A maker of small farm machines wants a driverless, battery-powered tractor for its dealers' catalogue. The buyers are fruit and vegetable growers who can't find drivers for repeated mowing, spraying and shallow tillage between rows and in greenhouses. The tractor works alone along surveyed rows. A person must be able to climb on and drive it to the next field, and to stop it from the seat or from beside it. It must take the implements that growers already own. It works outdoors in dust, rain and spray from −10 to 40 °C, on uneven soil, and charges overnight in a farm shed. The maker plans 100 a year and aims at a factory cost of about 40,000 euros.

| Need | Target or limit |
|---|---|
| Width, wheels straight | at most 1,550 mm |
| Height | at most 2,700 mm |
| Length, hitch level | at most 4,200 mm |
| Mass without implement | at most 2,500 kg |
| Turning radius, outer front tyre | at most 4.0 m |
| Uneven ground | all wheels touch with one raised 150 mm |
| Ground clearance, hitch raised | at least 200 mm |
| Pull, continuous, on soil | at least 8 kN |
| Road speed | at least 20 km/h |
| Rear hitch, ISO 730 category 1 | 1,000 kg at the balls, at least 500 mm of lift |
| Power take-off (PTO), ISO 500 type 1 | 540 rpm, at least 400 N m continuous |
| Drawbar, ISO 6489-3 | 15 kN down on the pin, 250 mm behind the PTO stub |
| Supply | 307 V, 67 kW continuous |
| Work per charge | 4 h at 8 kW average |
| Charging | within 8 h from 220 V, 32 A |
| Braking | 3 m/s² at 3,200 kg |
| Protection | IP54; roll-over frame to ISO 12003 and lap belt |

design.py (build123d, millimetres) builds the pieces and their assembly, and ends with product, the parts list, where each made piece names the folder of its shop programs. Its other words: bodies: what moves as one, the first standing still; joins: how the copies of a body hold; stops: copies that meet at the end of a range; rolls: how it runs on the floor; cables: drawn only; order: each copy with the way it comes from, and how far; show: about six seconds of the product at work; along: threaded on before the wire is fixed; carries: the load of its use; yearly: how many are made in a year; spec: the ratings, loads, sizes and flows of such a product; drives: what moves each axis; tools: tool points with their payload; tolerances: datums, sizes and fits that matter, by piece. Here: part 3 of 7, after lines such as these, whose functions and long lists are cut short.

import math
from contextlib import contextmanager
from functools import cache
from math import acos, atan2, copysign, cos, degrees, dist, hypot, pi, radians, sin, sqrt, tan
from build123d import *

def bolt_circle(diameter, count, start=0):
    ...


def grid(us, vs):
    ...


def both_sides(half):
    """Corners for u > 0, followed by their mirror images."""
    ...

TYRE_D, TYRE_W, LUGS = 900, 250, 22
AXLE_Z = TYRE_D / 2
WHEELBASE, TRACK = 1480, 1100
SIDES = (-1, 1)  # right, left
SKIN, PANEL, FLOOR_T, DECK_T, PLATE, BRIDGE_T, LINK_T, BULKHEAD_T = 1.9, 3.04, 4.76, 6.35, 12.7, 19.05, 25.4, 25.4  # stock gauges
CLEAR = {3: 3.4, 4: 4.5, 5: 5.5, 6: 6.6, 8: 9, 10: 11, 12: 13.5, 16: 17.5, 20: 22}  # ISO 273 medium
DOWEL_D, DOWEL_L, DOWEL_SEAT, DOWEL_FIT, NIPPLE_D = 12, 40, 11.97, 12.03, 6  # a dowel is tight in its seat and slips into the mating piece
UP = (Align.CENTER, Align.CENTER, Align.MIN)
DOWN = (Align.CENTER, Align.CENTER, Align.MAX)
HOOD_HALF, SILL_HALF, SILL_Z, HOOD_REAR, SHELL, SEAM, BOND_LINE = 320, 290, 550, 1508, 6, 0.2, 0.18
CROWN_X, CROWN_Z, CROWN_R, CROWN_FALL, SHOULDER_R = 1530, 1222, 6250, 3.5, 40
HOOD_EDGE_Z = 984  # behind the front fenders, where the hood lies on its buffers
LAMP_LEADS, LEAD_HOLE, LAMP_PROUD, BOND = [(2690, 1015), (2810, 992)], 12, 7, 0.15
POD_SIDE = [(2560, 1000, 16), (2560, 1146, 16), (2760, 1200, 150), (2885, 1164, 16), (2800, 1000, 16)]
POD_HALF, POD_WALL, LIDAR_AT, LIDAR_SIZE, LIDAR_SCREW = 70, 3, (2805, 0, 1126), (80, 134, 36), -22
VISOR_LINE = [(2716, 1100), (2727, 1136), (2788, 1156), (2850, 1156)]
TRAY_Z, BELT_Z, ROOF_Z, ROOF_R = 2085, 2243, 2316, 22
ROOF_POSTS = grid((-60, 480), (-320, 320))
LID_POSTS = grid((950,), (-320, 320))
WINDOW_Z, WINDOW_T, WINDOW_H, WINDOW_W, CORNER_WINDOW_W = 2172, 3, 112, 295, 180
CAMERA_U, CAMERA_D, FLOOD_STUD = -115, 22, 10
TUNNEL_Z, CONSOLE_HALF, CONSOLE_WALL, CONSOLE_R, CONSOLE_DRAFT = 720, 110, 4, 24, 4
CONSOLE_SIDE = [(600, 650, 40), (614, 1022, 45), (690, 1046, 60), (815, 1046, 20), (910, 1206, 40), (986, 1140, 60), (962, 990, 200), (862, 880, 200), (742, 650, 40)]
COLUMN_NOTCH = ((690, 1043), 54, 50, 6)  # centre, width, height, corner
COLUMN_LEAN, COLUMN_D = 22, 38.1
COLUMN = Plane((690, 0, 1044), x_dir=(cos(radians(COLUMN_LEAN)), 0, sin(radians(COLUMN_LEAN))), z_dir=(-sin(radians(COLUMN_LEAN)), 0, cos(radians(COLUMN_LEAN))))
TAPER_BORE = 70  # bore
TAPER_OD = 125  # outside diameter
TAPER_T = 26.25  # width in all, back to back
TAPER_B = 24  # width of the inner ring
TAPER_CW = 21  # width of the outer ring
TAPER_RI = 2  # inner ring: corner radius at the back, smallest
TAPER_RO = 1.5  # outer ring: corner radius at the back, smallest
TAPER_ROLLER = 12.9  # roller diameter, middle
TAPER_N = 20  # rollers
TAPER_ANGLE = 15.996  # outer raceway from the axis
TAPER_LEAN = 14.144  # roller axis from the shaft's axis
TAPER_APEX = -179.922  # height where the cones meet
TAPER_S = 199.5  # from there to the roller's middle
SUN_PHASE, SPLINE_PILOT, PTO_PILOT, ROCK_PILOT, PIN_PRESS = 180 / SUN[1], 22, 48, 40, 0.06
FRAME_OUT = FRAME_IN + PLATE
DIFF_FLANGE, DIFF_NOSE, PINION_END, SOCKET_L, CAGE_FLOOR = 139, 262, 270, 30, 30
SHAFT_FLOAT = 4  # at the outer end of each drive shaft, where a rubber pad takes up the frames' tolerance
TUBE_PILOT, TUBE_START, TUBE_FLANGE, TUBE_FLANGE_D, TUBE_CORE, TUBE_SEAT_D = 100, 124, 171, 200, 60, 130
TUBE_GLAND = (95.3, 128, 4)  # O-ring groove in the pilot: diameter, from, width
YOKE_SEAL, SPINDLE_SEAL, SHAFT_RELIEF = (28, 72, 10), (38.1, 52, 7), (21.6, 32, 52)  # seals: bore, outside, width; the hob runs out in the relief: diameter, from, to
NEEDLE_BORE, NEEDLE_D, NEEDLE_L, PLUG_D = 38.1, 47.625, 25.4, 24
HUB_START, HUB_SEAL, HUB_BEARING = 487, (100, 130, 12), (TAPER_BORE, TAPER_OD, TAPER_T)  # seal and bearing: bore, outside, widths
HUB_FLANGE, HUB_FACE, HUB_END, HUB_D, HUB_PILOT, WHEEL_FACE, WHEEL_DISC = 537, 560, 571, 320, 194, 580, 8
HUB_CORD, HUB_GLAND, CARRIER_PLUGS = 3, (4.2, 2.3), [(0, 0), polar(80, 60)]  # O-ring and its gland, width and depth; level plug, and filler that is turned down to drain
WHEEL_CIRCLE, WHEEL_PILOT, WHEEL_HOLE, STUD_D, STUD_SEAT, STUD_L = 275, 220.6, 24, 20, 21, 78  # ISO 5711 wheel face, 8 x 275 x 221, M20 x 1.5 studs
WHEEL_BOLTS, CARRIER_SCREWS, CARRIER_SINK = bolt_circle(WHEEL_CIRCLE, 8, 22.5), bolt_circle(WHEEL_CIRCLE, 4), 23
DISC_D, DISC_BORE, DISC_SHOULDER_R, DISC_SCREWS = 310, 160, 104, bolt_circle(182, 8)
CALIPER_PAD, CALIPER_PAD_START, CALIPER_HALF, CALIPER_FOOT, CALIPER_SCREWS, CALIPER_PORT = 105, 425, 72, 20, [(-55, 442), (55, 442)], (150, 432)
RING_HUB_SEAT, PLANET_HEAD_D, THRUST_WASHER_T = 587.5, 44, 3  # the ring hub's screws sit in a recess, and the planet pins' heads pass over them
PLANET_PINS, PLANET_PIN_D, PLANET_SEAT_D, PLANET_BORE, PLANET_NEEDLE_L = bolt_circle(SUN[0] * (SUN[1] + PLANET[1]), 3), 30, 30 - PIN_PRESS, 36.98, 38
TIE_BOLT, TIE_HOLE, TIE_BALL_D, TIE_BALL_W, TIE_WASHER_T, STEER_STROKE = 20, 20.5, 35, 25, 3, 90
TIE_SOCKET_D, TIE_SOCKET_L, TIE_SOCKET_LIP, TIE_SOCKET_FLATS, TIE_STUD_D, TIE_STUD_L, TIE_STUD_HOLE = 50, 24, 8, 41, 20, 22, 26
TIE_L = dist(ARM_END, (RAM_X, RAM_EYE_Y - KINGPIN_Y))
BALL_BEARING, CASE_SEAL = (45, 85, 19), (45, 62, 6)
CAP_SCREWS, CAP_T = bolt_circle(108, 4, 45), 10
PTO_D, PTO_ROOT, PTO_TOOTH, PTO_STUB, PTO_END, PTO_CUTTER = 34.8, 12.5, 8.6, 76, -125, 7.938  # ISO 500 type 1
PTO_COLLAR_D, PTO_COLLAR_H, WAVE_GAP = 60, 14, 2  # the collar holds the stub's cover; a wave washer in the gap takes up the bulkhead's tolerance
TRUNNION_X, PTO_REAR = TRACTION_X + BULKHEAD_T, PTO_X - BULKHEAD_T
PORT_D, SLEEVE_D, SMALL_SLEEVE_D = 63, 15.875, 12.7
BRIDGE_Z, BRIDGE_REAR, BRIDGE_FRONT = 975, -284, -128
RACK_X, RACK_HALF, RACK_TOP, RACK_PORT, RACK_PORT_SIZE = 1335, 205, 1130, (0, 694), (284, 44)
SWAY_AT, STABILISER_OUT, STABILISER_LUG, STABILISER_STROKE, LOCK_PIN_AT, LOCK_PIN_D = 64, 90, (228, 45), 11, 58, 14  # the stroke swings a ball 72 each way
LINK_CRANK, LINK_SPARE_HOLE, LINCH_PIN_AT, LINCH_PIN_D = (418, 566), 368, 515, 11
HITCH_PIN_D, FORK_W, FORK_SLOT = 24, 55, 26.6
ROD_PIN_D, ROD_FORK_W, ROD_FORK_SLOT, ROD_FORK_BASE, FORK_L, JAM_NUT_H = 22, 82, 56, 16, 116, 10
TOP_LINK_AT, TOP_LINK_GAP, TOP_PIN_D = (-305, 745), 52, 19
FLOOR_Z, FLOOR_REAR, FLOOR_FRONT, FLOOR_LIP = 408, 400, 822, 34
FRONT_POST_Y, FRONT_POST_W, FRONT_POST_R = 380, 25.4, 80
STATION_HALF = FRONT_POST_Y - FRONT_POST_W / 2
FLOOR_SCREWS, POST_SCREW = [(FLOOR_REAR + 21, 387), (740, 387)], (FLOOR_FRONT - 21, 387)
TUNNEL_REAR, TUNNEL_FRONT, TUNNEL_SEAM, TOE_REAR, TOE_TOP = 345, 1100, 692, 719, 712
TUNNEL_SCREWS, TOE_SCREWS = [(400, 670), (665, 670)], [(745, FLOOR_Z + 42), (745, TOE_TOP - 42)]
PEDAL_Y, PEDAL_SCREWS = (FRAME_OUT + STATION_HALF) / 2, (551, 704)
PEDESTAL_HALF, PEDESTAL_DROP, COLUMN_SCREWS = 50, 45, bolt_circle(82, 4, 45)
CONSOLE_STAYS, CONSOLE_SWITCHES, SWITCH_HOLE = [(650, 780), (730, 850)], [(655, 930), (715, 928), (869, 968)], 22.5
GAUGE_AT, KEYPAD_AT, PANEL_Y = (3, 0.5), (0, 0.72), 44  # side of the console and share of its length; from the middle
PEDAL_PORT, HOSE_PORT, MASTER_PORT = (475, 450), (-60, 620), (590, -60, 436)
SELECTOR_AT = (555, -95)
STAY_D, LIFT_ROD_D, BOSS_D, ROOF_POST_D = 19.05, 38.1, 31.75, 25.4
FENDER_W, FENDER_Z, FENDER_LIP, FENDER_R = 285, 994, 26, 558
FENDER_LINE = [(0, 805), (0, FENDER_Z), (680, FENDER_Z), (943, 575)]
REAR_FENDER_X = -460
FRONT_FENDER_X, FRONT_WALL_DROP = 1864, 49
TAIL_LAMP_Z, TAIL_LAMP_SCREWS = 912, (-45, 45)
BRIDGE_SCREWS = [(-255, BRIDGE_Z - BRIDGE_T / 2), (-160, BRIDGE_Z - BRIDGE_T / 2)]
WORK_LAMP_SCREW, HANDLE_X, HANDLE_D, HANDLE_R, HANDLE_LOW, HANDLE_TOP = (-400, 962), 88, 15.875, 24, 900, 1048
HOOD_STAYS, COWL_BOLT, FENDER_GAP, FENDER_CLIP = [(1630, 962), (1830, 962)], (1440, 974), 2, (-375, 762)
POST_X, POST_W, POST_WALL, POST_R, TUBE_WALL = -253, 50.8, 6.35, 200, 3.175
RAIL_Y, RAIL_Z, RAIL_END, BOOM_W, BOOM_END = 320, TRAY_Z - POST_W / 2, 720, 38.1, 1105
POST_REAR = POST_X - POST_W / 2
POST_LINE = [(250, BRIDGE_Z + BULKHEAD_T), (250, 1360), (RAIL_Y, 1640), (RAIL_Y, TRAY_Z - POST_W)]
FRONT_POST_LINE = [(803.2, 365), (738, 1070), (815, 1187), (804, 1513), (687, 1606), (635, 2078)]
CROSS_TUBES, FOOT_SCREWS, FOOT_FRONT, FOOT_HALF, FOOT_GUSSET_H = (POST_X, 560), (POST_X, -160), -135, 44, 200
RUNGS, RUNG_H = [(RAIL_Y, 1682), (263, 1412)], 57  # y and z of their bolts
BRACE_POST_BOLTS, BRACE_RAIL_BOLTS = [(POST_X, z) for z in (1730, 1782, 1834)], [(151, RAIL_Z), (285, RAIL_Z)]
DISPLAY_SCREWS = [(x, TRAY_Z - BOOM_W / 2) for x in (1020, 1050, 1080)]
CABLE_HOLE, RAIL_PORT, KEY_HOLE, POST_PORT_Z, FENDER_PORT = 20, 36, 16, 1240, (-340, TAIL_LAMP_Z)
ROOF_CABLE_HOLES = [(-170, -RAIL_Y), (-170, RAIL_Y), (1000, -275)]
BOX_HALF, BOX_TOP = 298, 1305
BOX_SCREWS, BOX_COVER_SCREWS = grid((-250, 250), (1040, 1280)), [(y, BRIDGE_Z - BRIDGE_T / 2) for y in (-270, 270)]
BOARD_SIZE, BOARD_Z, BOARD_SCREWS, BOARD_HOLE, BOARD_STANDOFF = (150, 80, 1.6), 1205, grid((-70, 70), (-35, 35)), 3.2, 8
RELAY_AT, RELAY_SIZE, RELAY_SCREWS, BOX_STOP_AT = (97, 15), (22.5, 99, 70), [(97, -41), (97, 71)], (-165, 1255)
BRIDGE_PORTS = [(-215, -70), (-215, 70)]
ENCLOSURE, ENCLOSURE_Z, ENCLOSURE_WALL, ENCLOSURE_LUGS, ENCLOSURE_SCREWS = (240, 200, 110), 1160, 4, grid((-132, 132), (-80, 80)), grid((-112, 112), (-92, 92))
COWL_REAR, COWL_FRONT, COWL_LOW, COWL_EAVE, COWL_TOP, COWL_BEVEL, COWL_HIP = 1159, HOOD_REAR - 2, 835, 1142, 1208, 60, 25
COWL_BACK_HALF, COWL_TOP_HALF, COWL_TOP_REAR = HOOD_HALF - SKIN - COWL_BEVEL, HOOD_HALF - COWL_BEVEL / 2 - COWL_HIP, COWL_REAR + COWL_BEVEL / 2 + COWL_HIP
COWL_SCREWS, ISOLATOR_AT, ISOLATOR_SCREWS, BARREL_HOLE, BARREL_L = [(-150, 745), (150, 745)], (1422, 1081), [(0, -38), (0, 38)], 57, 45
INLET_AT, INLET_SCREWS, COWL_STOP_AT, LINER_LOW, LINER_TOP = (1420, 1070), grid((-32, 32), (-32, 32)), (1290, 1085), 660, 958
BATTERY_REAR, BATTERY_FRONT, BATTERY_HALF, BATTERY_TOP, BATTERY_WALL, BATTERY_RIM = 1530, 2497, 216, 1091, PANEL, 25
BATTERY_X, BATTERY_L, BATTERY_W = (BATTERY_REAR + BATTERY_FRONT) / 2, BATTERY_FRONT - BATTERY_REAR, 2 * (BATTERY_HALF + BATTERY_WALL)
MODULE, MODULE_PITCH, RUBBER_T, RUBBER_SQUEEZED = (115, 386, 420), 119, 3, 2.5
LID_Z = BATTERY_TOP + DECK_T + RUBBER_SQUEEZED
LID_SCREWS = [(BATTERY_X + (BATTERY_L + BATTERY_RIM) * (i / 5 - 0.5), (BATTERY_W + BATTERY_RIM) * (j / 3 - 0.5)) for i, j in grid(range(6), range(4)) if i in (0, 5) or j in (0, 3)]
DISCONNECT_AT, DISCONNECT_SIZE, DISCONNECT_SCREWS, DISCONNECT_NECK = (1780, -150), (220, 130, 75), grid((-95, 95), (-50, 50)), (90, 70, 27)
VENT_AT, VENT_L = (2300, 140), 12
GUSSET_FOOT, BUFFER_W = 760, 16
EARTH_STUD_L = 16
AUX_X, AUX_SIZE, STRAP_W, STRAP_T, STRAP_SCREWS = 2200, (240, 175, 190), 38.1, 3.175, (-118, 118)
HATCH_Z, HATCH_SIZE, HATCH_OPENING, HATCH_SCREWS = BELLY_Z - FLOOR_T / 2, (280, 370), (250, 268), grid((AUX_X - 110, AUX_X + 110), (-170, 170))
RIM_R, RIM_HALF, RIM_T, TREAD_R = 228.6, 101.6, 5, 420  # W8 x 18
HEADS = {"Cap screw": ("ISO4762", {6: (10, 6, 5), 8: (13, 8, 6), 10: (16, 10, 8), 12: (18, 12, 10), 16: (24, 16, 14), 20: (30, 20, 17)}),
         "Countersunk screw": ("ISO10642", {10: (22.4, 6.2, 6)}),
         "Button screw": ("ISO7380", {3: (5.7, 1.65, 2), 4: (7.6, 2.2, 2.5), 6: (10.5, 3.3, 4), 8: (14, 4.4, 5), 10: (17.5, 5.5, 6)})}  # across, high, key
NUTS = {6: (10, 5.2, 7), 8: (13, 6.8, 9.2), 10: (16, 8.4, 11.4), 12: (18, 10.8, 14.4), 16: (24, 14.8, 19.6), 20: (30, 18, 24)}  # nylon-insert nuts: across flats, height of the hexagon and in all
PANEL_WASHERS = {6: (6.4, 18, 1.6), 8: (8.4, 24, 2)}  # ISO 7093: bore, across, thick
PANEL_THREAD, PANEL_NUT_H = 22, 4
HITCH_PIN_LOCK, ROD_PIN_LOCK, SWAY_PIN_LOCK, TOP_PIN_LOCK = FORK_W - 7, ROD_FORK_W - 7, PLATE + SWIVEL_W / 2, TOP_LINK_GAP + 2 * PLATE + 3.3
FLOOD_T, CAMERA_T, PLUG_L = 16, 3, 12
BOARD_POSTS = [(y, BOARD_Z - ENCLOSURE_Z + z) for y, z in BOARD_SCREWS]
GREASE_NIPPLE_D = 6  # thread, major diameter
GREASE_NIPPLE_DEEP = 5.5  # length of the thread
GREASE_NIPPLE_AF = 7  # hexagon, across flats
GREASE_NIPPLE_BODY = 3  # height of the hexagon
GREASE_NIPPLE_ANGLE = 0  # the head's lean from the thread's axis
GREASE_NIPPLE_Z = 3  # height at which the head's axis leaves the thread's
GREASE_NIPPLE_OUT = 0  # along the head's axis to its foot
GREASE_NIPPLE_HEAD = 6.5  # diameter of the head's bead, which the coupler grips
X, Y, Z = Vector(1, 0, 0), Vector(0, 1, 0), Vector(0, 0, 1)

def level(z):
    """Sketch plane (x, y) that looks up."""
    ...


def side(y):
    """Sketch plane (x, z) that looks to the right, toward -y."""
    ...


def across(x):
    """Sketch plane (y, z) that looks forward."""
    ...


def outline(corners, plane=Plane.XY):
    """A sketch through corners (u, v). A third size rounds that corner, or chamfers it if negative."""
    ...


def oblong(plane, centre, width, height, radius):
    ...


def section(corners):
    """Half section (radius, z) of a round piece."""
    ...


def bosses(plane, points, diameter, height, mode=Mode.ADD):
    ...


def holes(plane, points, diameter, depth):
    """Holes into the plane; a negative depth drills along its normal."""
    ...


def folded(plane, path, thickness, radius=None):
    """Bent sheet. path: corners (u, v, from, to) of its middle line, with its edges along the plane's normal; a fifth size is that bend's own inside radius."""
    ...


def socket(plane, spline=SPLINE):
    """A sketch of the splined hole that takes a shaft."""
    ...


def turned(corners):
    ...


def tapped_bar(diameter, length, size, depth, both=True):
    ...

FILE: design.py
def battery_top(z, thickness, hole, centre, width, height):
    """Rim, gasket and lid share their outline and their screws; each has one opening."""
    with BuildPart() as plate:
        block(level(z), (BATTERY_X, 0), BATTERY_L + 2 * BATTERY_RIM, BATTERY_W + 2 * BATTERY_RIM, thickness, 12)
        extrude(oblong(level(z), centre, width, height, 4), thickness, mode=Mode.SUBTRACT)
        holes(level(z), LID_SCREWS, hole, -thickness)
    return plate.part


def make_battery_rim():
    return battery_top(BATTERY_TOP, DECK_T, 6, (BATTERY_X, 0), BATTERY_L - 2 * BATTERY_WALL, 2 * BATTERY_HALF)


def make_battery_gasket():
    return battery_top(BATTERY_TOP + DECK_T, RUBBER_T, CLEAR[6], (BATTERY_X, 0), BATTERY_L, BATTERY_W)


def make_battery_lid():
    with BuildPart() as lid:
        add(battery_top(LID_Z, BATTERY_WALL, CLEAR[6], DISCONNECT_AT, DISCONNECT_NECK[0] + 2, DISCONNECT_NECK[1] + 2))
        holes(Plane((*DISCONNECT_AT, LID_Z)), DISCONNECT_SCREWS, CLEAR[6], -BATTERY_WALL)
        holes(level(LID_Z), [VENT_AT], SWITCH_HOLE, -BATTERY_WALL)
    return lid.part


def make_hood_stay():
    return tapped_bar(BOSS_D, HOOD_HALF + FENDER_GAP - BATTERY_W / 2, 8, 25, both=False)


def make_stay_gusset():
    """Props a hood stay, which also carries the front fender; y runs outward from the battery's side."""
    top = HOOD_STAYS[0][1] - BOSS_D / 2
    with BuildPart() as gusset:
        extrude(outline([(0, GUSSET_FOOT), (12, GUSSET_FOOT, 3), (80, top - 12, 10), (80, top), (0, top)], Plane.YZ), FLOOR_T / 2, both=True)
    return gusset.part


def strap_line():
    foot, y = HATCH_Z + STRAP_T / 2, AUX_SIZE[1] / 2 + STRAP_T / 2 + 0.3
    return both_sides([(130, foot), (y, foot), (y, foot + AUX_SIZE[2])])


def make_battery_strap():
    with BuildPart() as strap:
        add(folded(across(AUX_X), [(y, z, -STRAP_W / 2, STRAP_W / 2) for y, z in strap_line()], STRAP_T))
        holes(level(HATCH_Z), [(AUX_X, y) for y in STRAP_SCREWS], CLEAR[6], -STRAP_T)
    return strap.part


def cowl_line(out=0):
    """The middle line of the cowl's sheet, seen from ahead, or a line so far outside it."""
    y = HOOD_HALF - SKIN / 2
    slope = atan2(COWL_TOP - COWL_EAVE, y - COWL_TOP_HALF)
    return [(y + out, COWL_EAVE + out * tan(pi / 4 - slope / 2)), (COWL_TOP_HALF + out * tan(slope / 2), COWL_TOP + out)]


def make_cowl():
    (eave, top), rear = cowl_line(), COWL_REAR + COWL_BEVEL
    with BuildPart() as cowl:
        add(folded(Plane.YZ, both_sides([(eave[0], COWL_LOW, rear, COWL_FRONT), (*eave, rear, COWL_FRONT), (*top, COWL_TOP_REAR, COWL_FRONT)]), SKIN, 2.5))
        extrude(outline([(rear + 6, COWL_LOW + 16), (rear + 6, 800), (HOOD_REAR, 800), (HOOD_REAR, 945), (1350, 945, 200)], Plane.XZ), HOOD_HALF, both=True, mode=Mode.SUBTRACT)
        holes(side(-HOOD_HALF), [COWL_BOLT], CLEAR[8], 2 * HOOD_HALF)
        holes(side(HOOD_HALF), [COWL_STOP_AT], SWITCH_HOLE, -SKIN)
        for way, at, pattern in zip(SIDES, (ISOLATOR_AT, INLET_AT), (ISOLATOR_SCREWS, INLET_SCREWS)):
            holes(side(way * HOOD_HALF), [at], BARREL_HOLE, -way * SKIN)
            holes(side(way * HOOD_HALF), [(at[0] + x, at[1] + z) for x, z in pattern], CLEAR[6], -way * SKIN)
    return cowl.part


def make_cowl_trim():
    """Covers the cowl's edge at the seam to the hood."""
    eave, top = cowl_line(SKIN / 2 + 1)
    with BuildPart() as trim:
        add(folded(Plane.YZ, both_sides([(*corner, COWL_FRONT - 18, COWL_FRONT) for corner in ((eave[0], FENDER_Z + 2), eave, top)]), 2, 2.5 + SKIN))
    return trim.part


def make_cowl_corner():
    """Bevels a rear corner of the cowl; x runs inward from its inner face."""
    half, x = COWL_BEVEL / sqrt(2) - 0.1, -SKIN / 2
    with BuildPart() as corner:
        add(folded(Plane.XZ, [(x, COWL_LOW, -half, half), (x, COWL_EAVE + 1, -half, half), (COWL_HIP * sqrt(2) - 3, COWL_TOP - 1, -1, 1)], SKIN, 2.5))
    return corner.part


def make_arch_liner():
    """Shuts the 307 V leads and their plugs off from a front wheel; z is measured from half its height, so that one piece serves both sides"""
    half, y, front = (LINER_TOP - LINER_LOW) / 2, HOOD_HALF - 1.5 * SKIN, BATTERY_REAR - 4
    with BuildPart() as liner:
        add(folded(Plane.XY, [(*corner, -half, half) for corner in ((COWL_REAR + 0.55, 196), (1340, y), (front, y), (front, BATTERY_W / 2 + BATTERY_RIM + 4))], SKIN, 2.5))
    return liner.part


def make_cowl_back():
    x = COWL_REAR - SKIN / 2
    with BuildPart() as back:
        add(folded(Plane.XZ, [(x, 730, -COWL_BACK_HALF, COWL_BACK_HALF), (x, COWL_EAVE + 1, -COWL_BACK_HALF, COWL_BACK_HALF), (COWL_TOP_REAR - 0.8, COWL_TOP, 1 - COWL_TOP_HALF, COWL_TOP_HALF - 1)], SKIN, 2.5))
        for way in SIDES:
            extrude(outline([(way * 180, 720), (way * 330, 720), (way * 330, 810), (way * 230, 810, 20)], across(COWL_REAR)), -SKIN, mode=Mode.SUBTRACT)
        holes(across(COWL_REAR), COWL_SCREWS, CLEAR[6], SKIN)
    return back.part


def make_tunnel():
    y, top = FRAME_OUT + PANEL - FLOOR_T / 2, TUNNEL_Z - FLOOR_T / 2
    with BuildPart() as tunnel:
        add(folded(Plane.YZ, both_sides([(y, TUNNEL_SEAM, TUNNEL_REAR, TUNNEL_FRONT), (y, top, TUNNEL_REAR, TUNNEL_FRONT)]), FLOOR_T))
        extrude(oblong(level(TUNNEL_Z), (680, 0), 130, 84, 8), -FLOOR_T, mode=Mode.SUBTRACT)
        holes(level(TUNNEL_Z), [SELECTOR_AT], SWITCH_HOLE, FLOOR_T)
    return tunnel.part


def make_tunnel_side():
    with BuildPart() as wall:
        extrude(outline([(TUNNEL_REAR, FLOOR_Z, 3), (FLOOR_FRONT, FLOOR_Z, 3), (FLOOR_FRONT, TUNNEL_SEAM), (TUNNEL_REAR, TUNNEL_SEAM)], side(PANEL)), PANEL)
        holes(side(0), TUNNEL_SCREWS + TOE_SCREWS, CLEAR[8], PANEL)
        holes(side(0), [PEDAL_PORT], CABLE_HOLE, PANEL)
    return wall.part


def make_toe_board():
    """z is measured from half its height, so that one piece serves both sides."""
    half, x, y = (TOE_TOP - FLOOR_Z) / 2, FLOOR_FRONT - PANEL / 2, FRAME_OUT + 1.5 * PANEL
    with BuildPart() as board:
        add(folded(Plane.XY, [(TOE_REAR, y, -half, half), (x - 40, y, -half, half), (x, y + 60, -half, half), (x, STATION_HALF, -half, half)], PANEL))
        holes(side(y - PANEL), [(u, z - FLOOR_Z - half) for u, z in TOE_SCREWS], CLEAR[8], 2 * PANEL)
    return board.part


def make_floor():
    half = (STATION_HALF - FRAME_OUT - PANEL) / 2
    with BuildPart() as floor:
        add(folded(Plane.YZ, both_sides([(half, FLOOR_Z - FLOOR_LIP, FLOOR_REAR, FLOOR_FRONT), (half, FLOOR_Z - PANEL / 2, FLOOR_REAR, FLOOR_FRONT)]), PANEL))
        holes(side(-STATION_HALF), [*FLOOR_SCREWS, POST_SCREW], CLEAR[8], 2 * STATION_HALF)
        holes(level(FLOOR_Z), [(x, 0) for x in PEDAL_SCREWS], CLEAR[6], PANEL)
    return floor.part


def make_pedestal_leg():
    ends = [COLUMN.from_local_coords((x, 0, -PEDESTAL_DROP - DECK_T)) for x in (48, -48)]
    with BuildPart() as leg:
        extrude(outline([(622, TUNNEL_Z), (738, TUNNEL_Z), *[(p.X, p.Z) for p in ends]], side(FLOOR_T)), FLOOR_T)
    return leg.part


def make_pedestal_top():
    with BuildPart() as top:
        extrude(oblong(Plane.XY, (0, 0), 104, 2 * PEDESTAL_HALF + 24, 4), -DECK_T)
        holes(Plane.XY, COLUMN_SCREWS, CLEAR[10], DECK_T)
        holes(Plane.XY, [(0, 0)], 45, DECK_T)
    return top.part


def make_console_stay():
    return tapped_bar(STAY_D, CONSOLE_HALF - CONSOLE_WALL - PEDESTAL_HALF - FLOOR_T, 6, 14, both=False)


def console_face(number, share, way):
    """A place on a drafted face of the console's right (-1) or left (1) half."""
    a, b = (Vector(x, way * PANEL_Y, z) for x, z, _ in CONSOLE_SIDE[number:number + 2])
    out, slope = (b - a).normalized().cross(Y), tan(radians(CONSOLE_DRAFT))
    return Plane(a + (b - a) * share - out * (2 + PANEL_Y * slope), x_dir=b - a, z_dir=out + Y * way * slope)


@cache
def console_body(inset=0, past=0):
    """The left half of the console as a solid; it runs on below the tunnel's top."""
    with BuildPart() as body:
        for y in (-past, CONSOLE_HALF - inset):
            with BuildSketch(side(y)):
                add(outline(CONSOLE_SIDE))
                offset(amount=-2 - inset - y * tan(radians(CONSOLE_DRAFT)))
        loft(ruled=True)
        fillet(body.edges().group_by(Axis.Y)[-1], CONSOLE_R - inset)
    return body.part


@cache
def make_console_left():
    with BuildPart() as console:
        add(console_body(past=-SEAM))
        add(console_body(CONSOLE_WALL, 1), mode=Mode.SUBTRACT)
        split(bisect_by=level(TUNNEL_Z + SEAM))
        extrude(oblong(side(0), *COLUMN_NOTCH), -COLUMN_D / 2 - 3, mode=Mode.SUBTRACT)
        holes(side(CONSOLE_HALF), CONSOLE_STAYS, CLEAR[6], -CONSOLE_WALL)
        holes(console_face(*GAUGE_AT, 1), [(0, 0)], SWITCH_HOLE, 2 * CONSOLE_WALL)
    return console.part


def make_console_right():
    with BuildPart() as console:
        add(make_console_left().mirror(Plane.XZ))
        holes(side(-CONSOLE_HALF), CONSOLE_SWITCHES, SWITCH_HOLE, CONSOLE_WALL)
        holes(console_face(*KEYPAD_AT, -1), [(0, 0)], SWITCH_HOLE, 2 * CONSOLE_WALL)
    return console.part


def pod_body(inset=0):
    with BuildPart() as body:
        with BuildSketch(Plane.XZ):
            add(outline(POD_SIDE))
            if inset:
                offset(amount=-inset)
        extrude(amount=POD_HALF - inset, both=True)
        fillet(body.edges().group_by(Axis.Y)[0] + body.edges().group_by(Axis.Y)[-1], 12 - inset)
    return body.part

def make_lidar_pod():
    with BuildPart() as pod:
        add(pod_body())
        add(pod_body(POD_WALL), mode=Mode.SUBTRACT)
        axis_z, fall = CROWN_Z - CROWN_R, 100 * tan(radians(CROWN_FALL))
        crown = outline([(-100, axis_z), (100, axis_z), (100, CROWN_Z + BOND - fall), (0, CROWN_Z + BOND), (-100, CROWN_Z + BOND - fall)], across(CROWN_X))
        revolve(crown, Axis((CROWN_X, 0, axis_z), (0, 1, 0)), 20, mode=Mode.SUBTRACT)
        extrude(oblong(Plane.XZ, (LIDAR_AT[0] + 55, LIDAR_AT[2]), 100, LIDAR_SIZE[2] + 2, 1), POD_HALF, both=True, mode=Mode.SUBTRACT)
        holes(side(-POD_HALF), [(LIDAR_AT[0] + LIDAR_SCREW, LIDAR_AT[2])], CLEAR[6], 2 * POD_HALF)
        for way in SIDES:
            extrude(outline(VISOR_LINE + [(x + 3, z - 4) for x, z in reversed(VISOR_LINE)], side(way * POD_HALF)), 1, both=True, mode=Mode.SUBTRACT)
    return pod.part


def make_fender_top():
    with BuildPart() as top:
        add(folded(Plane.XZ, [(x, z, -FENDER_W / 2, FENDER_W / 2, radius) for (x, z), radius in zip(FENDER_LINE, (0, 16, FENDER_R, 0))], SKIN))
        holes(across(SKIN), [(y, TAIL_LAMP_Z) for y in TAIL_LAMP_SCREWS], CLEAR[6], 2 * SKIN)
        holes(across(SKIN), [(0, TAIL_LAMP_Z)], LEAD_HOLE, 2 * SKIN)
    return top.part


def fender_edge(drop):
    """The knee, with its radius, and the tip of a line that runs so far inside the fender's top."""
    (knee_x, knee_z), (tip_x, tip_z) = FENDER_LINE[2:]
    fall = atan2(knee_z - tip_z, tip_x - knee_x)
    return [(knee_x - drop * tan(fall / 2), knee_z - drop, FENDER_R + SKIN / 2 - drop), (tip_x - drop * sin(fall), tip_z - drop * cos(fall))]


def fender_plate(lower_edge, thickness, bolts=()):
    with BuildPart() as plate:
        extrude(outline([(SKIN / 2, FENDER_LINE[0][1]), (SKIN / 2, FENDER_Z - SKIN / 2, 16), *fender_edge(SKIN / 2), *lower_edge], side(thickness)), thickness)
        if bolts:
            holes(side(0), bolts, CLEAR[8], thickness)
    return plate.part


def make_rear_fender_skirt():
    return fender_plate([*reversed(fender_edge(FENDER_LIP)), (310, FENDER_Z - FENDER_LIP), (300, 948, 10), (170, 905, 200), (90, FENDER_LINE[0][1], 15)], SKIN)


def make_front_fender_skirt():
    """Its arch is cut back further, for the steered tyre."""
    return fender_plate([*reversed(fender_edge(FENDER_LIP)), (262, FENDER_Z - FENDER_LIP), (252, 948, 10), (135, 905, 200), (40, FENDER_LINE[0][1], 15)], SKIN)


def make_front_fender_wall():
    low = FENDER_Z - FRONT_WALL_DROP
    lower = [fender_edge(FENDER_LIP)[1], (FENDER_LINE[2][0], low, 470), (260, low), (60, FENDER_LINE[0][1], 15)]
    return fender_plate(lower, FLOOR_T, [(FRONT_FENDER_X - x, z) for x, z in (*HOOD_STAYS, COWL_BOLT)])


def make_rear_fender_wall():
    lower = [(942, FLOOR_Z - FLOOR_LIP, 8), (850, FLOOR_Z - FLOOR_LIP, 20), (700, 560, 100), (250, 560, 100), (150, 720, 30), (70, 730, 30)]
    with BuildPart() as wall:
        add(fender_plate(lower, PANEL, [(x - REAR_FENDER_X, z) for x, z in (*BRIDGE_SCREWS, FLOOR_SCREWS[0], WORK_LAMP_SCREW, FENDER_CLIP)]))
        holes(side(0), [(FENDER_PORT[0] - REAR_FENDER_X, FENDER_PORT[1])], CABLE_HOLE, PANEL)
    return wall.part


def make_grab_handle():
    with BuildPart() as handle:
        with BuildLine(Plane.XZ):
            Line((-HANDLE_R, HANDLE_LOW), (-HANDLE_R, HANDLE_TOP))
            ThreePointArc((-HANDLE_R, HANDLE_TOP), (0, HANDLE_TOP + HANDLE_R), (HANDLE_R, HANDLE_TOP))
            Line((HANDLE_R, HANDLE_TOP), (HANDLE_R, HANDLE_LOW))
        with BuildSketch(level(HANDLE_LOW)), Locations((-HANDLE_R, 0)):
            Circle(HANDLE_D / 2)
        sweep()
    return handle.part


def box_section(plane, width, wall):
    with BuildSketch(plane) as sketch:
        RectangleRounded(width, width, 1.5 * wall)
        RectangleRounded(width - 2 * wall, width - 2 * wall, 0.5 * wall, mode=Mode.SUBTRACT)
    return sketch.sketch


def bent_tube(plane, line, radius, width, wall):
    with BuildPart() as tube:
        with BuildLine(plane) as path:
            FilletPolyline(*line, radius=radius)
        start, second = (plane.from_local_coords(p) for p in line[:2])
        sweep(box_section(Plane(start, x_dir=plane.z_dir, z_dir=second - start), width, wall), path.wire())
    return tube.part


@cache
def make_rear_post_left():
    with BuildPart() as post:
        add(bent_tube(across(POST_X), POST_LINE, POST_R, POST_W, POST_WALL))
        holes(side(0), BRACE_POST_BOLTS, round(SLEEVE_D), 2 * RAIL_Y)
        holes(across(POST_REAR), RUNGS, round(SLEEVE_D), -POST_W)
        holes(across(POST_REAR), BOX_SCREWS, 6, -POST_WALL)
        holes(side(0), [(POST_X, POST_PORT_Z)], CABLE_HOLE, POST_LINE[0][0])
    return post.part


def make_rear_post_right():
    return mirror(make_rear_post_left(), Plane.XZ)


def front_post_bolt():
    (x0, z0), (x1, z1) = FRONT_POST_LINE[-2:]
    return (x0 + (x1 - x0) * (RAIL_Z - z0) / (z1 - z0), RAIL_Z)


def make_front_post():
    with BuildPart() as post:
        add(bent_tube(Plane.XZ, FRONT_POST_LINE, FRONT_POST_R, FRONT_POST_W, TUBE_WALL))
        holes(side(-FRONT_POST_W), [POST_SCREW, front_post_bolt()], round(SMALL_SLEEVE_D), 2 * FRONT_POST_W)
    return post.part


def sleeve(diameter, length, bore):
    """Welded flush through a tube, so that a screw clamps solid metal."""
    with BuildPart() as bush:
        Cylinder(diameter / 2, length, align=DOWN)
        holes(Plane.XY, [(0, 0)], bore, length)
    return bush.part


def make_frame_sleeve():
    return sleeve(SLEEVE_D, POST_W, CLEAR[10])


def make_post_sleeve():
    return sleeve(SMALL_SLEEVE_D, FRONT_POST_W, CLEAR[8])


def make_boom_sleeve():
    return sleeve(SMALL_SLEEVE_D, BOOM_W, 6)


def make_rail_cap():
    """Closes a roof rail; the front one carries the boom."""
    with BuildPart() as cap:
        extrude(oblong(Plane.YZ, (0, 0), POST_W, POST_W, 1.5 * TUBE_WALL), DECK_T)
    return cap.part


def make_post_boss():
    return tapped_bar(BOSS_D, STATION_HALF - RAIL_Y - POST_W / 2, 8, 13, both=False)


def make_post_foot():
    with BuildPart() as foot:
        extrude(outline([(POST_REAR, -FOOT_HALF, 4), (FOOT_FRONT, -FOOT_HALF, 10), (FOOT_FRONT, FOOT_HALF, 10), (POST_REAR, FOOT_HALF, 4)], level(BRIDGE_Z)), BULKHEAD_T)
        holes(level(BRIDGE_Z), [(x, 0) for x in FOOT_SCREWS], 16, -BULKHEAD_T)
    return foot.part


def make_foot_gusset():
    """With it and two M16 screws the foot is stronger than the post, which bends at 6 kN m in an overturn; it lies in the control box"""
    rear, front, low = POST_X + POST_W / 2, FOOT_FRONT - 10, BRIDGE_Z + BULKHEAD_T
    with BuildPart() as gusset:
        extrude(outline([(rear, low, -10), (front, low), (front, low + 15), (rear + 15, low + FOOT_GUSSET_H), (rear, low + FOOT_GUSSET_H)], Plane.XZ), PLATE / 2, both=True)
    return gusset.part


def make_roof_rail():
    with BuildPart() as rail:
        extrude(box_section(across(POST_REAR), POST_W, TUBE_WALL), RAIL_END - POST_REAR)
        holes(side(-POST_W), [(x, 0) for x, _ in BRACE_RAIL_BOLTS], round(SLEEVE_D), 2 * POST_W)
        holes(level(POST_W), [(x, 0) for x, _ in ROOF_POSTS[::2]], CLEAR[8], 2 * POST_W)
        holes(Plane.XY, [(x, 0) for x, _ in ROOF_POSTS[::2]], KEY_HOLE, POST_W)
        holes(Plane.XY, [(POST_X, 0)], RAIL_PORT, POST_W)
        holes(Plane.XY, [(ROOF_CABLE_HOLES[0][0], 0)], CABLE_HOLE, -POST_W)
    return rail.part


def make_roof_cross_tube():
    with BuildPart() as tube:
        extrude(box_section(Plane.XZ, POST_W, TUBE_WALL), RAIL_Y - POST_W / 2, both=True)
    return tube.part


def make_roof_boom():
    with BuildPart() as boom:
        extrude(box_section(across(RAIL_END + DECK_T), BOOM_W, TUBE_WALL), BOOM_END - RAIL_END - DECK_T)
        holes(level(BOOM_W), [(LID_POSTS[0][0], 0)], CLEAR[8], 2 * BOOM_W)
        holes(Plane.XY, [(LID_POSTS[0][0], 0)], KEY_HOLE, BOOM_W)
        holes(side(-BOOM_W / 2), [(x, 0) for x, _ in DISPLAY_SCREWS], round(SMALL_SLEEVE_D), BOOM_W)
    return boom.part


def make_roof_post():
    return tapped_bar(ROOF_POST_D, ROOF_Z - TRAY_Z - 2 * SHELL, 8, 20)


def make_brace():
    low, high, front = RAIL_Z - 23, RAIL_Z + 23, POST_X + POST_W / 2
    with BuildPart() as brace:
        extrude(outline([(POST_REAR, 1712, 4), (front, 1712, 4), (front, 1790, 8), (157, low, 20), (336, low, 4), (336, high, 4), (123, high, 20), (POST_REAR, 1860, 8)], side(DECK_T)), DECK_T)
        holes(side(0), BRACE_POST_BOLTS + BRACE_RAIL_BOLTS, CLEAR[10], DECK_T)
    return brace.part


def rung(y, z):
    with BuildPart() as bar:
        extrude(oblong(across(POST_REAR), (0, z), 2 * y + POST_W, RUNG_H, 5), -DECK_T)
        holes(across(POST_REAR), [(-y, z), (y, z)], CLEAR[10], DECK_T)
    return bar.part


def make_upper_rung():
    return rung(*RUNGS[0])


def make_lower_rung():
    return rung(*RUNGS[1])


def make_control_box():
    back = POST_REAR - SKIN / 2
    with BuildPart() as box:
        add(folded(Plane.XY, [(x, y, BRIDGE_Z, BOX_TOP - SKIN) for x, y in ((BRIDGE_FRONT - 3, -BOX_HALF), (back, -BOX_HALF), (back, BOX_HALF), (BRIDGE_FRONT - 3, BOX_HALF))], SKIN, 2.5))
        holes(across(POST_REAR), BOX_SCREWS, CLEAR[6], SKIN)
        for way in SIDES:
            holes(side(way * BOX_HALF - SKIN), [BOX_STOP_AT], SWITCH_HOLE, 2 * SKIN)
        holes(across(POST_REAR), [(y, ENCLOSURE_Z + z) for y, z in ENCLOSURE_LUGS], CLEAR[6], SKIN)
    return box.part


def make_control_box_cover():
    x, top, half = BRIDGE_FRONT + SKIN / 2, BOX_TOP - SKIN / 2, BOX_HALF + SKIN / 2
    with BuildPart() as cover:
        add(folded(Plane.XZ, [(x, BRIDGE_Z - 17, -half, half), (x, top, -half, half), (POST_REAR - SKIN, top, -half, half)], SKIN, 2.5))
        for way in SIDES:
            extrude(oblong(level(BOX_TOP), (POST_REAR, way * POST_LINE[0][0]), 2 * POST_W + 2, POST_W + 2, 6), -SKIN, mode=Mode.SUBTRACT)
        holes(across(BRIDGE_FRONT), BOX_COVER_SCREWS, CLEAR[6], -SKIN)
    return cover.part


def make_controller_board():
    with BuildPart() as board:
        Box(*BOARD_SIZE, align=UP)
        holes(Plane.XY, BOARD_SCREWS, BOARD_HOLE, -BOARD_SIZE[2])
    return board.part


def window(width, *openings):
    with BuildPart() as pane:
        extrude(oblong(Plane.XY, (0, 0), width, WINDOW_H, 10), WINDOW_T)
        for u, diameter in openings:
            holes(level(WINDOW_T), [(u, 0)], diameter, WINDOW_T)
    return pane.part


def make_lamp_window():
    return window(WINDOW_W, (0, CLEAR[FLOOD_STUD]), (CAMERA_U, CAMERA_D + 0.5))


def make_corner_window():
    return window(CORNER_WINDOW_W, (0, CAMERA_D + 0.5))


def block(plane, centre, width, height, depth, radius=6):
    """A case with rounded corners, added to the piece."""
    extrude(oblong(plane, centre, width, height, radius), depth)


@cache
def make_screw(kind, size, length):
    head, high, key = HEADS[kind][1][size]
    crown = {"Cap screw": [(size / 2, 0), (head / 2, 0), (head / 2, high, -0.1 * size), (0, high)],
             "Button screw": [(size / 2, 0), (head / 2, 0), (head / 2, 0.2 * high), (0.4 * head, 0.7 * high), (0.26 * head, high), (0, high)],
             "Countersunk screw": [(size / 2, -high), (head / 2, 0), (0, 0)]}[kind]
    with BuildPart() as screw:
        revolve(section([(0, -length), (size / 2, -length, -0.5), *crown]), Axis.Z)
        extrude(outline(bolt_circle(key / cos(pi / 6), 6), level(crown[-1][1])), -0.55 * high, mode=Mode.SUBTRACT)
    return screw.part


def hexagon(flats, height, bore=0, plane=Plane.XY):
    with BuildPart() as nut:
        extrude(outline(bolt_circle(flats / cos(pi / 6), 6), plane), height)
        if bore:
            holes(plane, [(0, 0)], bore, -height)
    return nut.part


def make_nut(size):
    flats, high, top = NUTS[size]
    with BuildPart() as nut:
        add(hexagon(flats, high, size))
        revolve(section([(size / 2, high), (0.47 * flats, high), (0.47 * flats, top, -0.07 * flats), (size / 2, top)]), Axis.Z)
    return nut.part


def make_weld_nut():
    return hexagon(14, 6.5, 8)


def ring(bore, outside, width):
    return turned([(bore / 2, 0), (outside / 2, 0), (outside / 2, width), (bore / 2, width)])


def make_panel_nut():
    return ring(PANEL_THREAD, 28, PANEL_NUT_H)


def grommet(hole, bore, length):
    grip, flange = hole / 2 + 0.2, hole / 2 + 3
    return turned([(bore / 2, -length), (grip, -length, -1), (grip, 0), (flange, 0), (flange, 2, -1), (bore / 2, 2, -0.5)])


def make_grommet():
    return grommet(CABLE_HOLE, 16, 9)


def make_hood_buffer():
    return ring(BOSS_D - 0.4, 2 * (HOOD_EDGE_Z - HOOD_STAYS[0][1]), BUFFER_W)


def make_shaft_pad():
    with BuildPart() as pad:
        Cylinder(9, SHAFT_FLOAT + 1)
    return pad.part


def make_entry_grommet():
    return grommet(PORT_D, 54, 13)  # the membrane that seals round each lead is left out


def make_edge_guard():
    width, height = RACK_PORT_SIZE
    with BuildPart() as guard:
        block(Plane.XY, (0, 0), width + 8, height + 8, 2, 14)
        block(Plane.XY, (0, 0), width + 0.4, height + 0.4, -DECK_T, 10.2)
        extrude(oblong(level(2), (0, 0), width - 3, height - 3, 8.5), -DECK_T - 2, mode=Mode.SUBTRACT)
    return guard.part


def make_enclosure():
    (width, height, depth), wall = ENCLOSURE, ENCLOSURE_WALL
    with BuildPart() as box:
        block(Plane.XY, (0, 0), width + 44, height, wall)
        block(Plane.XY, (0, 0), width, height, depth, 8)
        extrude(oblong(level(wall), (0, 0), width - 2 * wall, height - 2 * wall, 4), depth, mode=Mode.SUBTRACT)
        holes(Plane.XY, ENCLOSURE_LUGS, CLEAR[6], -wall)
        bosses(Plane.XY, ENCLOSURE_SCREWS, 13, depth)
        holes(level(depth), ENCLOSURE_SCREWS, 4, 12)
        bosses(level(wall), BOARD_POSTS + RELAY_SCREWS, 7, BOARD_STANDOFF)
        holes(level(wall + BOARD_STANDOFF), BOARD_POSTS + RELAY_SCREWS, 3, 7)
        holes(side(-height / 2), [(y, x - POST_REAR) for x, y in BRIDGE_PORTS], PORT_D, wall)
    return box.part


def make_enclosure_lid():
    with BuildPart() as lid:
        block(Plane.XY, (0, 0), *ENCLOSURE[:2], ENCLOSURE_WALL, 8)
        holes(Plane.XY, ENCLOSURE_SCREWS, CLEAR[4], -ENCLOSURE_WALL)
    return lid.part


def make_safety_relay():
    width, height, depth = RELAY_SIZE
    with BuildPart() as relay:
        block(Plane.XY, RELAY_AT, width, height + 26, BOARD_SIZE[2], 2)
        block(Plane.XY, RELAY_AT, width, height, depth, 2)
        holes(Plane.XY, RELAY_SCREWS, CLEAR[3], -BOARD_SIZE[2])
    return relay.part


def make_wave_washer():
    crests = [(x, -0.1 + (WAVE_GAP - 0.4) * (k % 2)) for k, x in enumerate((-43, -28, 0, 28, 43))]
    with BuildPart() as washer:
        extrude(section(crests + [(x, z + 0.6) for x, z in reversed(crests)]), 43, both=True)
        revolve(section([(36, -1), (42.2, -1), (42.2, 4), (36, 4)]), Axis.Z, mode=Mode.INTERSECT)
    return washer.part


def make_pto_cover():
    """Pushed onto the collar of the PTO cap while no shaft is coupled."""
    grip, end = PTO_COLLAR_D / 2 - 0.2, -PTO_END - BULKHEAD_T + 6
    return turned([(grip, CAP_T, -1), (grip + 4, CAP_T), (grip + 4, end + 4, 10), (0, end + 4), (0, end), (grip, end, 6)])


def make_wheel_stud():
    knurl, flange = (STUD_SEAT + PIN_PRESS) / 2, HUB_FACE - HUB_FLANGE - 1
    return turned([(0, -7), (16, -7, -1), (16, 0), (knurl, 0), (knurl, flange - 1), (STUD_D / 2, flange), (STUD_D / 2, STUD_L, -1.5), (0, STUD_L)])


def make_wheel_nut():
    with BuildPart() as nut:
        add(hexagon(30, 24, STUD_D))
        revolve(section([(STUD_D / 2, 0), (22.5, 0), (22.5, 6, -2), (STUD_D / 2, 6)]), Axis.Z)
    return nut.part


def make_brake_caliper():
    """It floats on its foot; pads, piston and slide pins are drawn as one with it."""
    (piston_y, port_z), half = CALIPER_PORT, CALIPER_HALF - 2
    with BuildPart() as caliper:
        block(side(CALIPER_PAD), (0, CALIPER_SCREWS[0][1]), 2 * half, 32, -CALIPER_FOOT)
        extrude(outline(both_sides([(half, 112, 8), (half, 185, 25)]), level(456)), 70)
        bosses(level(port_z), [(0, piston_y)], 80, 50)
        holes(level(HUB_START - 0.3), [(0, 0)], DISC_D + 6, -PLATE - 0.6)
        holes(side(CALIPER_PAD), CALIPER_SCREWS, CLEAR[16], CALIPER_FOOT)
    return caliper.part


def make_panel_washer_m6():
    return ring(*PANEL_WASHERS[6])


def make_panel_washer_m8():
    return ring(*PANEL_WASHERS[8])


def make_circlip():
    with BuildPart() as clip:
        add(ring(21, 29, 1.2))
        with Locations((13, 0, 0)):
            Box(10, 3, 4, mode=Mode.SUBTRACT)
    return clip.part


def make_tie_rod():
    """A sealed ball end and the ball stud of an axial joint, screwed into each other and locked by a nut; their thread sets the toe."""
    with BuildPart() as rod:
        bosses(level(-7.5), [(0, 0)], 50, 15)
        bosses(across(22), [(0, 0)], 28, 28)
        bosses(across(50), [(0, 0)], 18, TIE_L - 50)
        add(hexagon(27, 9, plane=across(50)))
        Sphere(TIE_BALL_D / 2 + 0.04, mode=Mode.SUBTRACT)
        with Locations(across(TIE_L)):
            Sphere(TIE_BALL_D / 2)
    return rod.part


def make_tie_socket():
    """Housing of the axial joint, screwed into the piston rod's end; its boot is left out."""
    with BuildPart() as housing:
        bosses(level(TIE_SOCKET_LIP), [(0, 0)], TIE_SOCKET_D, -20)
        add(hexagon(TIE_SOCKET_FLATS, TIE_SOCKET_L, plane=level(-TIE_SOCKET_L)))
        bosses(level(-TIE_SOCKET_L), [(0, 0)], TIE_STUD_D, -TIE_STUD_L)
        Sphere(TIE_BALL_D / 2 + 0.04, mode=Mode.SUBTRACT)
    return housing.part


def make_tie_ball():
    with BuildPart() as ball:
        Sphere(TIE_BALL_D / 2)
        Cylinder(14.5, TIE_BALL_W)
        Box(TIE_BALL_D + 2, TIE_BALL_D + 2, TIE_BALL_W, mode=Mode.INTERSECT)
        Cylinder(TIE_BOLT / 2 + 0.03, TIE_BALL_W, mode=Mode.SUBTRACT)
    return ball.part


def make_tie_washer():
    return ring(21, 37, TIE_WASHER_T)


def make_thrust_washer():
    return ring(30, 47, THRUST_WASHER_T)


def make_dowel():
    return turned([(0, -DOWEL_L), (DOWEL_D / 2, -DOWEL_L, -1), (DOWEL_D / 2, 0, -1), (0, 0)])


def make_hub_o_ring():
    with BuildPart() as seal:
        Torus((HUB_PILOT + HUB_CORD) / 2, HUB_CORD / 2)
    return seal.part


def make_tube_o_ring():
    with BuildPart() as seal:
        Torus((TUBE_PILOT + TUBE_GLAND[0]) / 4, HUB_CORD / 2)
    return seal.part


def make_oil_plug():
    """It seals in its taper thread."""
    with BuildPart() as plug:
        revolve(section([(0, -PLUG_L), (PLUG_D / 2, -PLUG_L, -1), (PLUG_D / 2, 0, -0.5), (0, 0)]), Axis.Z)
        extrude(outline(bolt_circle(13.9, 6)), -6, mode=Mode.SUBTRACT)
    return plug.part


def make_breather():
    with BuildPart() as breather:
        revolve(section([(0, -PLUG_L), (PLUG_D / 2, -PLUG_L, -1), (PLUG_D / 2, 0), (7, 0), (7, 10), (11, 10), (11, 17, 3), (0, 17)]), Axis.Z)
        add(hexagon(27, 8))
    return breather.part


def make_grease_nipple():
    lean = math.radians(GREASE_NIPPLE_ANGLE)
    along = (math.sin(lean), 0, math.cos(lean))
    with BuildPart() as nipple:
        Cylinder(GREASE_NIPPLE_D / 2, GREASE_NIPPLE_DEEP, align=(Align.CENTER, Align.CENTER, Align.MAX))
        chamfer(nipple.edges().group_by(Axis.Z)[0], 0.6)
        with BuildSketch():
            RegularPolygon(GREASE_NIPPLE_AF / 2, 6, major_radius=False, rotation=30)  # a flat faces +x
        extrude(amount=GREASE_NIPPLE_BODY)
        with BuildSketch(Plane(origin=(0, 0, GREASE_NIPPLE_Z), x_dir=(along[2], 0, -along[0]), z_dir=(0, -1, 0))):  # half the head
            f = GREASE_NIPPLE_OUT
            Polygon((0, 0), (3, 0), (3, f), (2.45, f + 1.4), (2.45, f + 2.8), (GREASE_NIPPLE_HEAD / 2, f + 3.8), (GREASE_NIPPLE_HEAD / 2, f + 4.9), (1.6, f + 7.5), (0, f + 7.5), align=None)
        revolve(axis=Axis((0, 0, GREASE_NIPPLE_Z), along))
        with Locations(Plane(origin=(0, 0, GREASE_NIPPLE_Z), x_dir=(along[2], 0, -along[0]), z_dir=along).offset(GREASE_NIPPLE_OUT + 7.5)):
            Cylinder(1, 1, mode=Mode.SUBTRACT)
            with Locations((0, 0, -0.9)):
                Sphere(0.9)  # the ball that closes it
        with Locations((0, 0, -GREASE_NIPPLE_DEEP)):
            Cylinder(1.25, GREASE_NIPPLE_DEEP + GREASE_NIPPLE_Z, align=(Align.CENTER, Align.CENTER, Align.MIN), mode=Mode.SUBTRACT)
    return nipple.part


def make_earth_stud():
    """Weld stud with its cable lugs and nut."""
    with BuildPart() as stud:
        revolve(section([(0, 0), (7, 0), (7, 5), (3, 5), (3, EARTH_STUD_L, -0.5), (0, EARTH_STUD_L)]), Axis.Z)
        add(hexagon(10, 5.2, plane=level(5)))
    return stud.part


def clevis_pin(diameter, length, cross_hole):
    with BuildPart() as pin:
        revolve(section([(0, -length), (diameter / 2 - 0.03, -length, -2), (diameter / 2 - 0.03, 0), (diameter / 2 + 5, 0), (diameter / 2 + 5, 6, -1), (0, 6)]), Axis.Z)
        holes(side(-diameter), [(0, -cross_hole)], 6, 2 * diameter)
    return pin.part


def make_hitch_pin():
    return clevis_pin(HITCH_PIN_D, FORK_W, HITCH_PIN_LOCK)


def make_rod_pin():
    return clevis_pin(ROD_PIN_D, ROD_FORK_W, ROD_PIN_LOCK)


def make_sway_pin():
    return clevis_pin(HITCH_PIN_D, 2 * SWAY_PIN_LOCK + 2, SWAY_PIN_LOCK)


def make_lock_pin():
    """The sprung ball at its tip is left out."""
    with BuildPart() as pin:
        revolve(section([(0, -52), (LOCK_PIN_D / 2, -52, -2), (LOCK_PIN_D / 2, 0), (10, 0), (10, 10, -1), (0, 10)]), Axis.Z)
        with Locations(Plane.XZ), Locations((0, 19)):
            Torus(14, 1.5)
    return pin.part


def make_linch_pin():
    """Its ring hangs down beside the link."""
    with BuildPart() as pin:
        revolve(section([(0, -45), (LINCH_PIN_D / 2, -45, -2), (LINCH_PIN_D / 2, 0), (8, 0), (8, 12, -1), (0, 12)]), Axis.Z)
        bosses(Plane.YZ, [(0, 6)], 6, 19)
        with Locations(across(16)), Locations((0, -14)):
            Torus(20, 1.7)
    return pin.part


def make_jam_nut():
    return hexagon(30, JAM_NUT_H, 20)


def make_top_link_pin():
    """Its flag lies against the bulkhead."""
    with BuildPart() as pin:
        add(clevis_pin(TOP_PIN_D, TOP_PIN_LOCK + 10, TOP_PIN_LOCK))
        reach = PTO_REAR - TOP_LINK_AT[0] - 0.2
        extrude(outline([(0, -12), (reach, -18, 2), (reach, 18, 2), (0, 12)]), 4)
    return pin.part


def make_spring_pin():
    return turned([(1.8, -25), (3, -25, -0.5), (3, 25, -0.5), (1.8, 25)])


def make_taper_outer_ring():
    slope = math.tan(math.radians(TAPER_ANGLE))
    with BuildPart() as ring:
        Cylinder(TAPER_OD / 2, TAPER_CW, align=(Align.CENTER, Align.CENTER, Align.MIN))
        fillet(ring.edges().filter_by(GeomType.CIRCLE).sort_by(Axis.Z)[0], TAPER_RO)
        Cone(0.04 - TAPER_APEX * slope, 0.04 + (TAPER_CW - TAPER_APEX) * slope, TAPER_CW, align=(Align.CENTER, Align.CENTER, Align.MIN), mode=Mode.SUBTRACT)
    return ring.part


def make_taper_inner_ring():
    half = math.radians(TAPER_ANGLE - TAPER_LEAN)  # the roller's own taper
    slope = math.tan(math.radians(TAPER_LEAN) - half)
    long = 0.68 * TAPER_B
    low, high = TAPER_T - 0.87 * TAPER_B, TAPER_T - 0.19 * TAPER_B  # the raceway lies between two ribs
    r_low, r_high = (low - TAPER_APEX) * slope + 0.05, (high - TAPER_APEX) * slope + 0.05
    cage = (TAPER_BORE + TAPER_OD) / 4 + 0.2 * TAPER_ROLLER
    flare = 0.41 * TAPER_B * math.tan(math.radians(TAPER_LEAN))
    with BuildPart() as ring:
        with Locations((0, 0, (low + high) / 2)):
            Cone(cage - flare, cage + flare, 0.82 * TAPER_B)
            Cone(cage - flare - 0.12 * TAPER_ROLLER, cage + flare - 0.12 * TAPER_ROLLER, 0.82 * TAPER_B, mode=Mode.SUBTRACT)
        with Locations(*[Rot(0, 0, 360 * k / TAPER_N) * Pos(0, 0, TAPER_APEX) * Rot(0, TAPER_LEAN, 0) * Pos(0, 0, TAPER_S) for k in range(TAPER_N)]):
            Cone((TAPER_S - long / 2) * math.tan(half), (TAPER_S + long / 2) * math.tan(half), long)
        with BuildSketch(Plane.XZ):
            Polygon((TAPER_BORE / 2, TAPER_T - TAPER_B), (r_low + 0.12 * TAPER_ROLLER, TAPER_T - TAPER_B), (r_low + 0.12 * TAPER_ROLLER, low), (r_low, low), (r_high, high),
                    (r_high + 0.35 * TAPER_ROLLER, high), (r_high + 0.35 * TAPER_ROLLER, TAPER_T), (TAPER_BORE / 2, TAPER_T), align=None)
        revolve(axis=Axis.Z)
        fillet(ring.edges().filter_by(GeomType.CIRCLE).group_by(Axis.Z)[-1].sort_by(SortBy.RADIUS)[0], TAPER_RI)
    return ring.part


def ball_track(play=0):
    """The line between a ball bearing's rings."""
    return [(r + play, BALL_BEARING[2] / 2 + z) for r, z in ((28, -8.5), (28, -6), (33, -2), (33, 2), (28, 6), (28, 8.5))]


def make_bearing_outer():
    return turned([(35, 0), (BALL_BEARING[1] / 2, 0, -1), (BALL_BEARING[1] / 2, BALL_BEARING[2], -1), (35, BALL_BEARING[2]), *reversed(ball_track(0.05))])


def make_bearing_inner():
    return turned([(BALL_BEARING[0] / 2, 0, -1), (28, 0), *ball_track()[1:-1], (28, BALL_BEARING[2]), (BALL_BEARING[0] / 2, BALL_BEARING[2], -1)])


def make_shaft_needles():
    return ring(NEEDLE_BORE + 0.04, NEEDLE_D, NEEDLE_L)


def make_planet_needles():
    return ring(PLANET_PIN_D + 0.04, round(PLANET_BORE), PLANET_NEEDLE_L)


def lip_seal(bore, outside, width):
    inner, outer = bore / 2, outside / 2
    return turned([(inner + 1.5, 0), (outer, 0, -0.5), (outer, width, -0.5), (outer - 2, width), (outer - 2, 2), (inner + 3, 2), (inner + 3, width - 1), (inner, width - 1), (inner, width - 2)])


def make_hub_seal():
    return lip_seal(*HUB_SEAL)


def make_case_seal():
    return lip_seal(*CASE_SEAL)


def make_yoke_seal():
    return lip_seal(*YOKE_SEAL)


def make_spindle_seal():
    return lip_seal(*SPINDLE_SEAL)


def make_tyre():
    mirrored = lambda half: half + [(r, -z, *rest) for r, z, *rest in reversed(half)]
    shoulder = TYRE_W / 2 + 4
    with BuildPart() as lug:
        for radius, half in ((330, 33), (AXLE_Z + 2, 12)):
            add(outline([(-66 - half, 2), (-66 + half, 2), (6 + half, 64), (28 + half, 140), (28 - half, 140), (6 - half, 72)], across(radius)))
        loft(ruled=True)
    with BuildPart() as tyre:
        add([bar.rotate(Axis.Z, (k + turn + 0.1) * 360 / LUGS) for bar, turn in ((lug.part, 0), (lug.part.mirror(Plane.XY), 0.5)) for k in range(LUGS)])
        revolve(section(mirrored([(410, 90), (346, 117), (362, shoulder), (AXLE_Z - 7, shoulder, -7), (AXLE_Z, 60)])), Axis.Z, mode=Mode.INTERSECT)
        revolve(section(mirrored([(RIM_R, RIM_HALF), (247, RIM_HALF), (315, TYRE_W / 2 + 5, 120), (TREAD_R, 114, 40)])), Axis.Z)
        for (radius, proud), way in grid(((262, 110.5), (334, 128)), SIDES):  # rings on the sidewalls
            revolve(section([(radius - 4, way * (proud - 6)), (radius + 4, way * (proud - 6)), (radius + 2, way * proud), (radius - 2, way * proud)]), Axis.Z)
        revolve(section(mirrored([(RIM_R - 1, 84), (315, 113), (TREAD_R - 20, 96, -16)])), Axis.Z, mode=Mode.SUBTRACT)
    return tyre.part


def make_rim():
    inner, outer, floor = TRACK / 2 - RIM_HALF, TRACK / 2 + RIM_HALF, RIM_R - RIM_T
    well = [(RIM_R, 490), (208, 500), (208, 550), (RIM_R, 560)]
    with BuildPart() as rim:
        revolve(section([(245, inner - RIM_T), (245, inner), (RIM_R, inner), *well, (RIM_R, outer), (245, outer), (245, outer + RIM_T), (floor, outer + RIM_T, 6), (floor, WHEEL_FACE + WHEEL_DISC), (110.5, WHEEL_FACE + WHEEL_DISC),
                         (110.5, WHEEL_FACE, -1), (floor, WHEEL_FACE), *[(r - RIM_T, z + copysign(3, z - 525)) for r, z in reversed(well)], (floor, inner - RIM_T, 6)]), Axis.Z)
        holes(level(WHEEL_FACE), WHEEL_BOLTS, WHEEL_HOLE, -WHEEL_DISC)
    return rim.part


def spline_socket(mouth):
    extrude(socket(mouth), -SOCKET_L, mode=Mode.SUBTRACT)
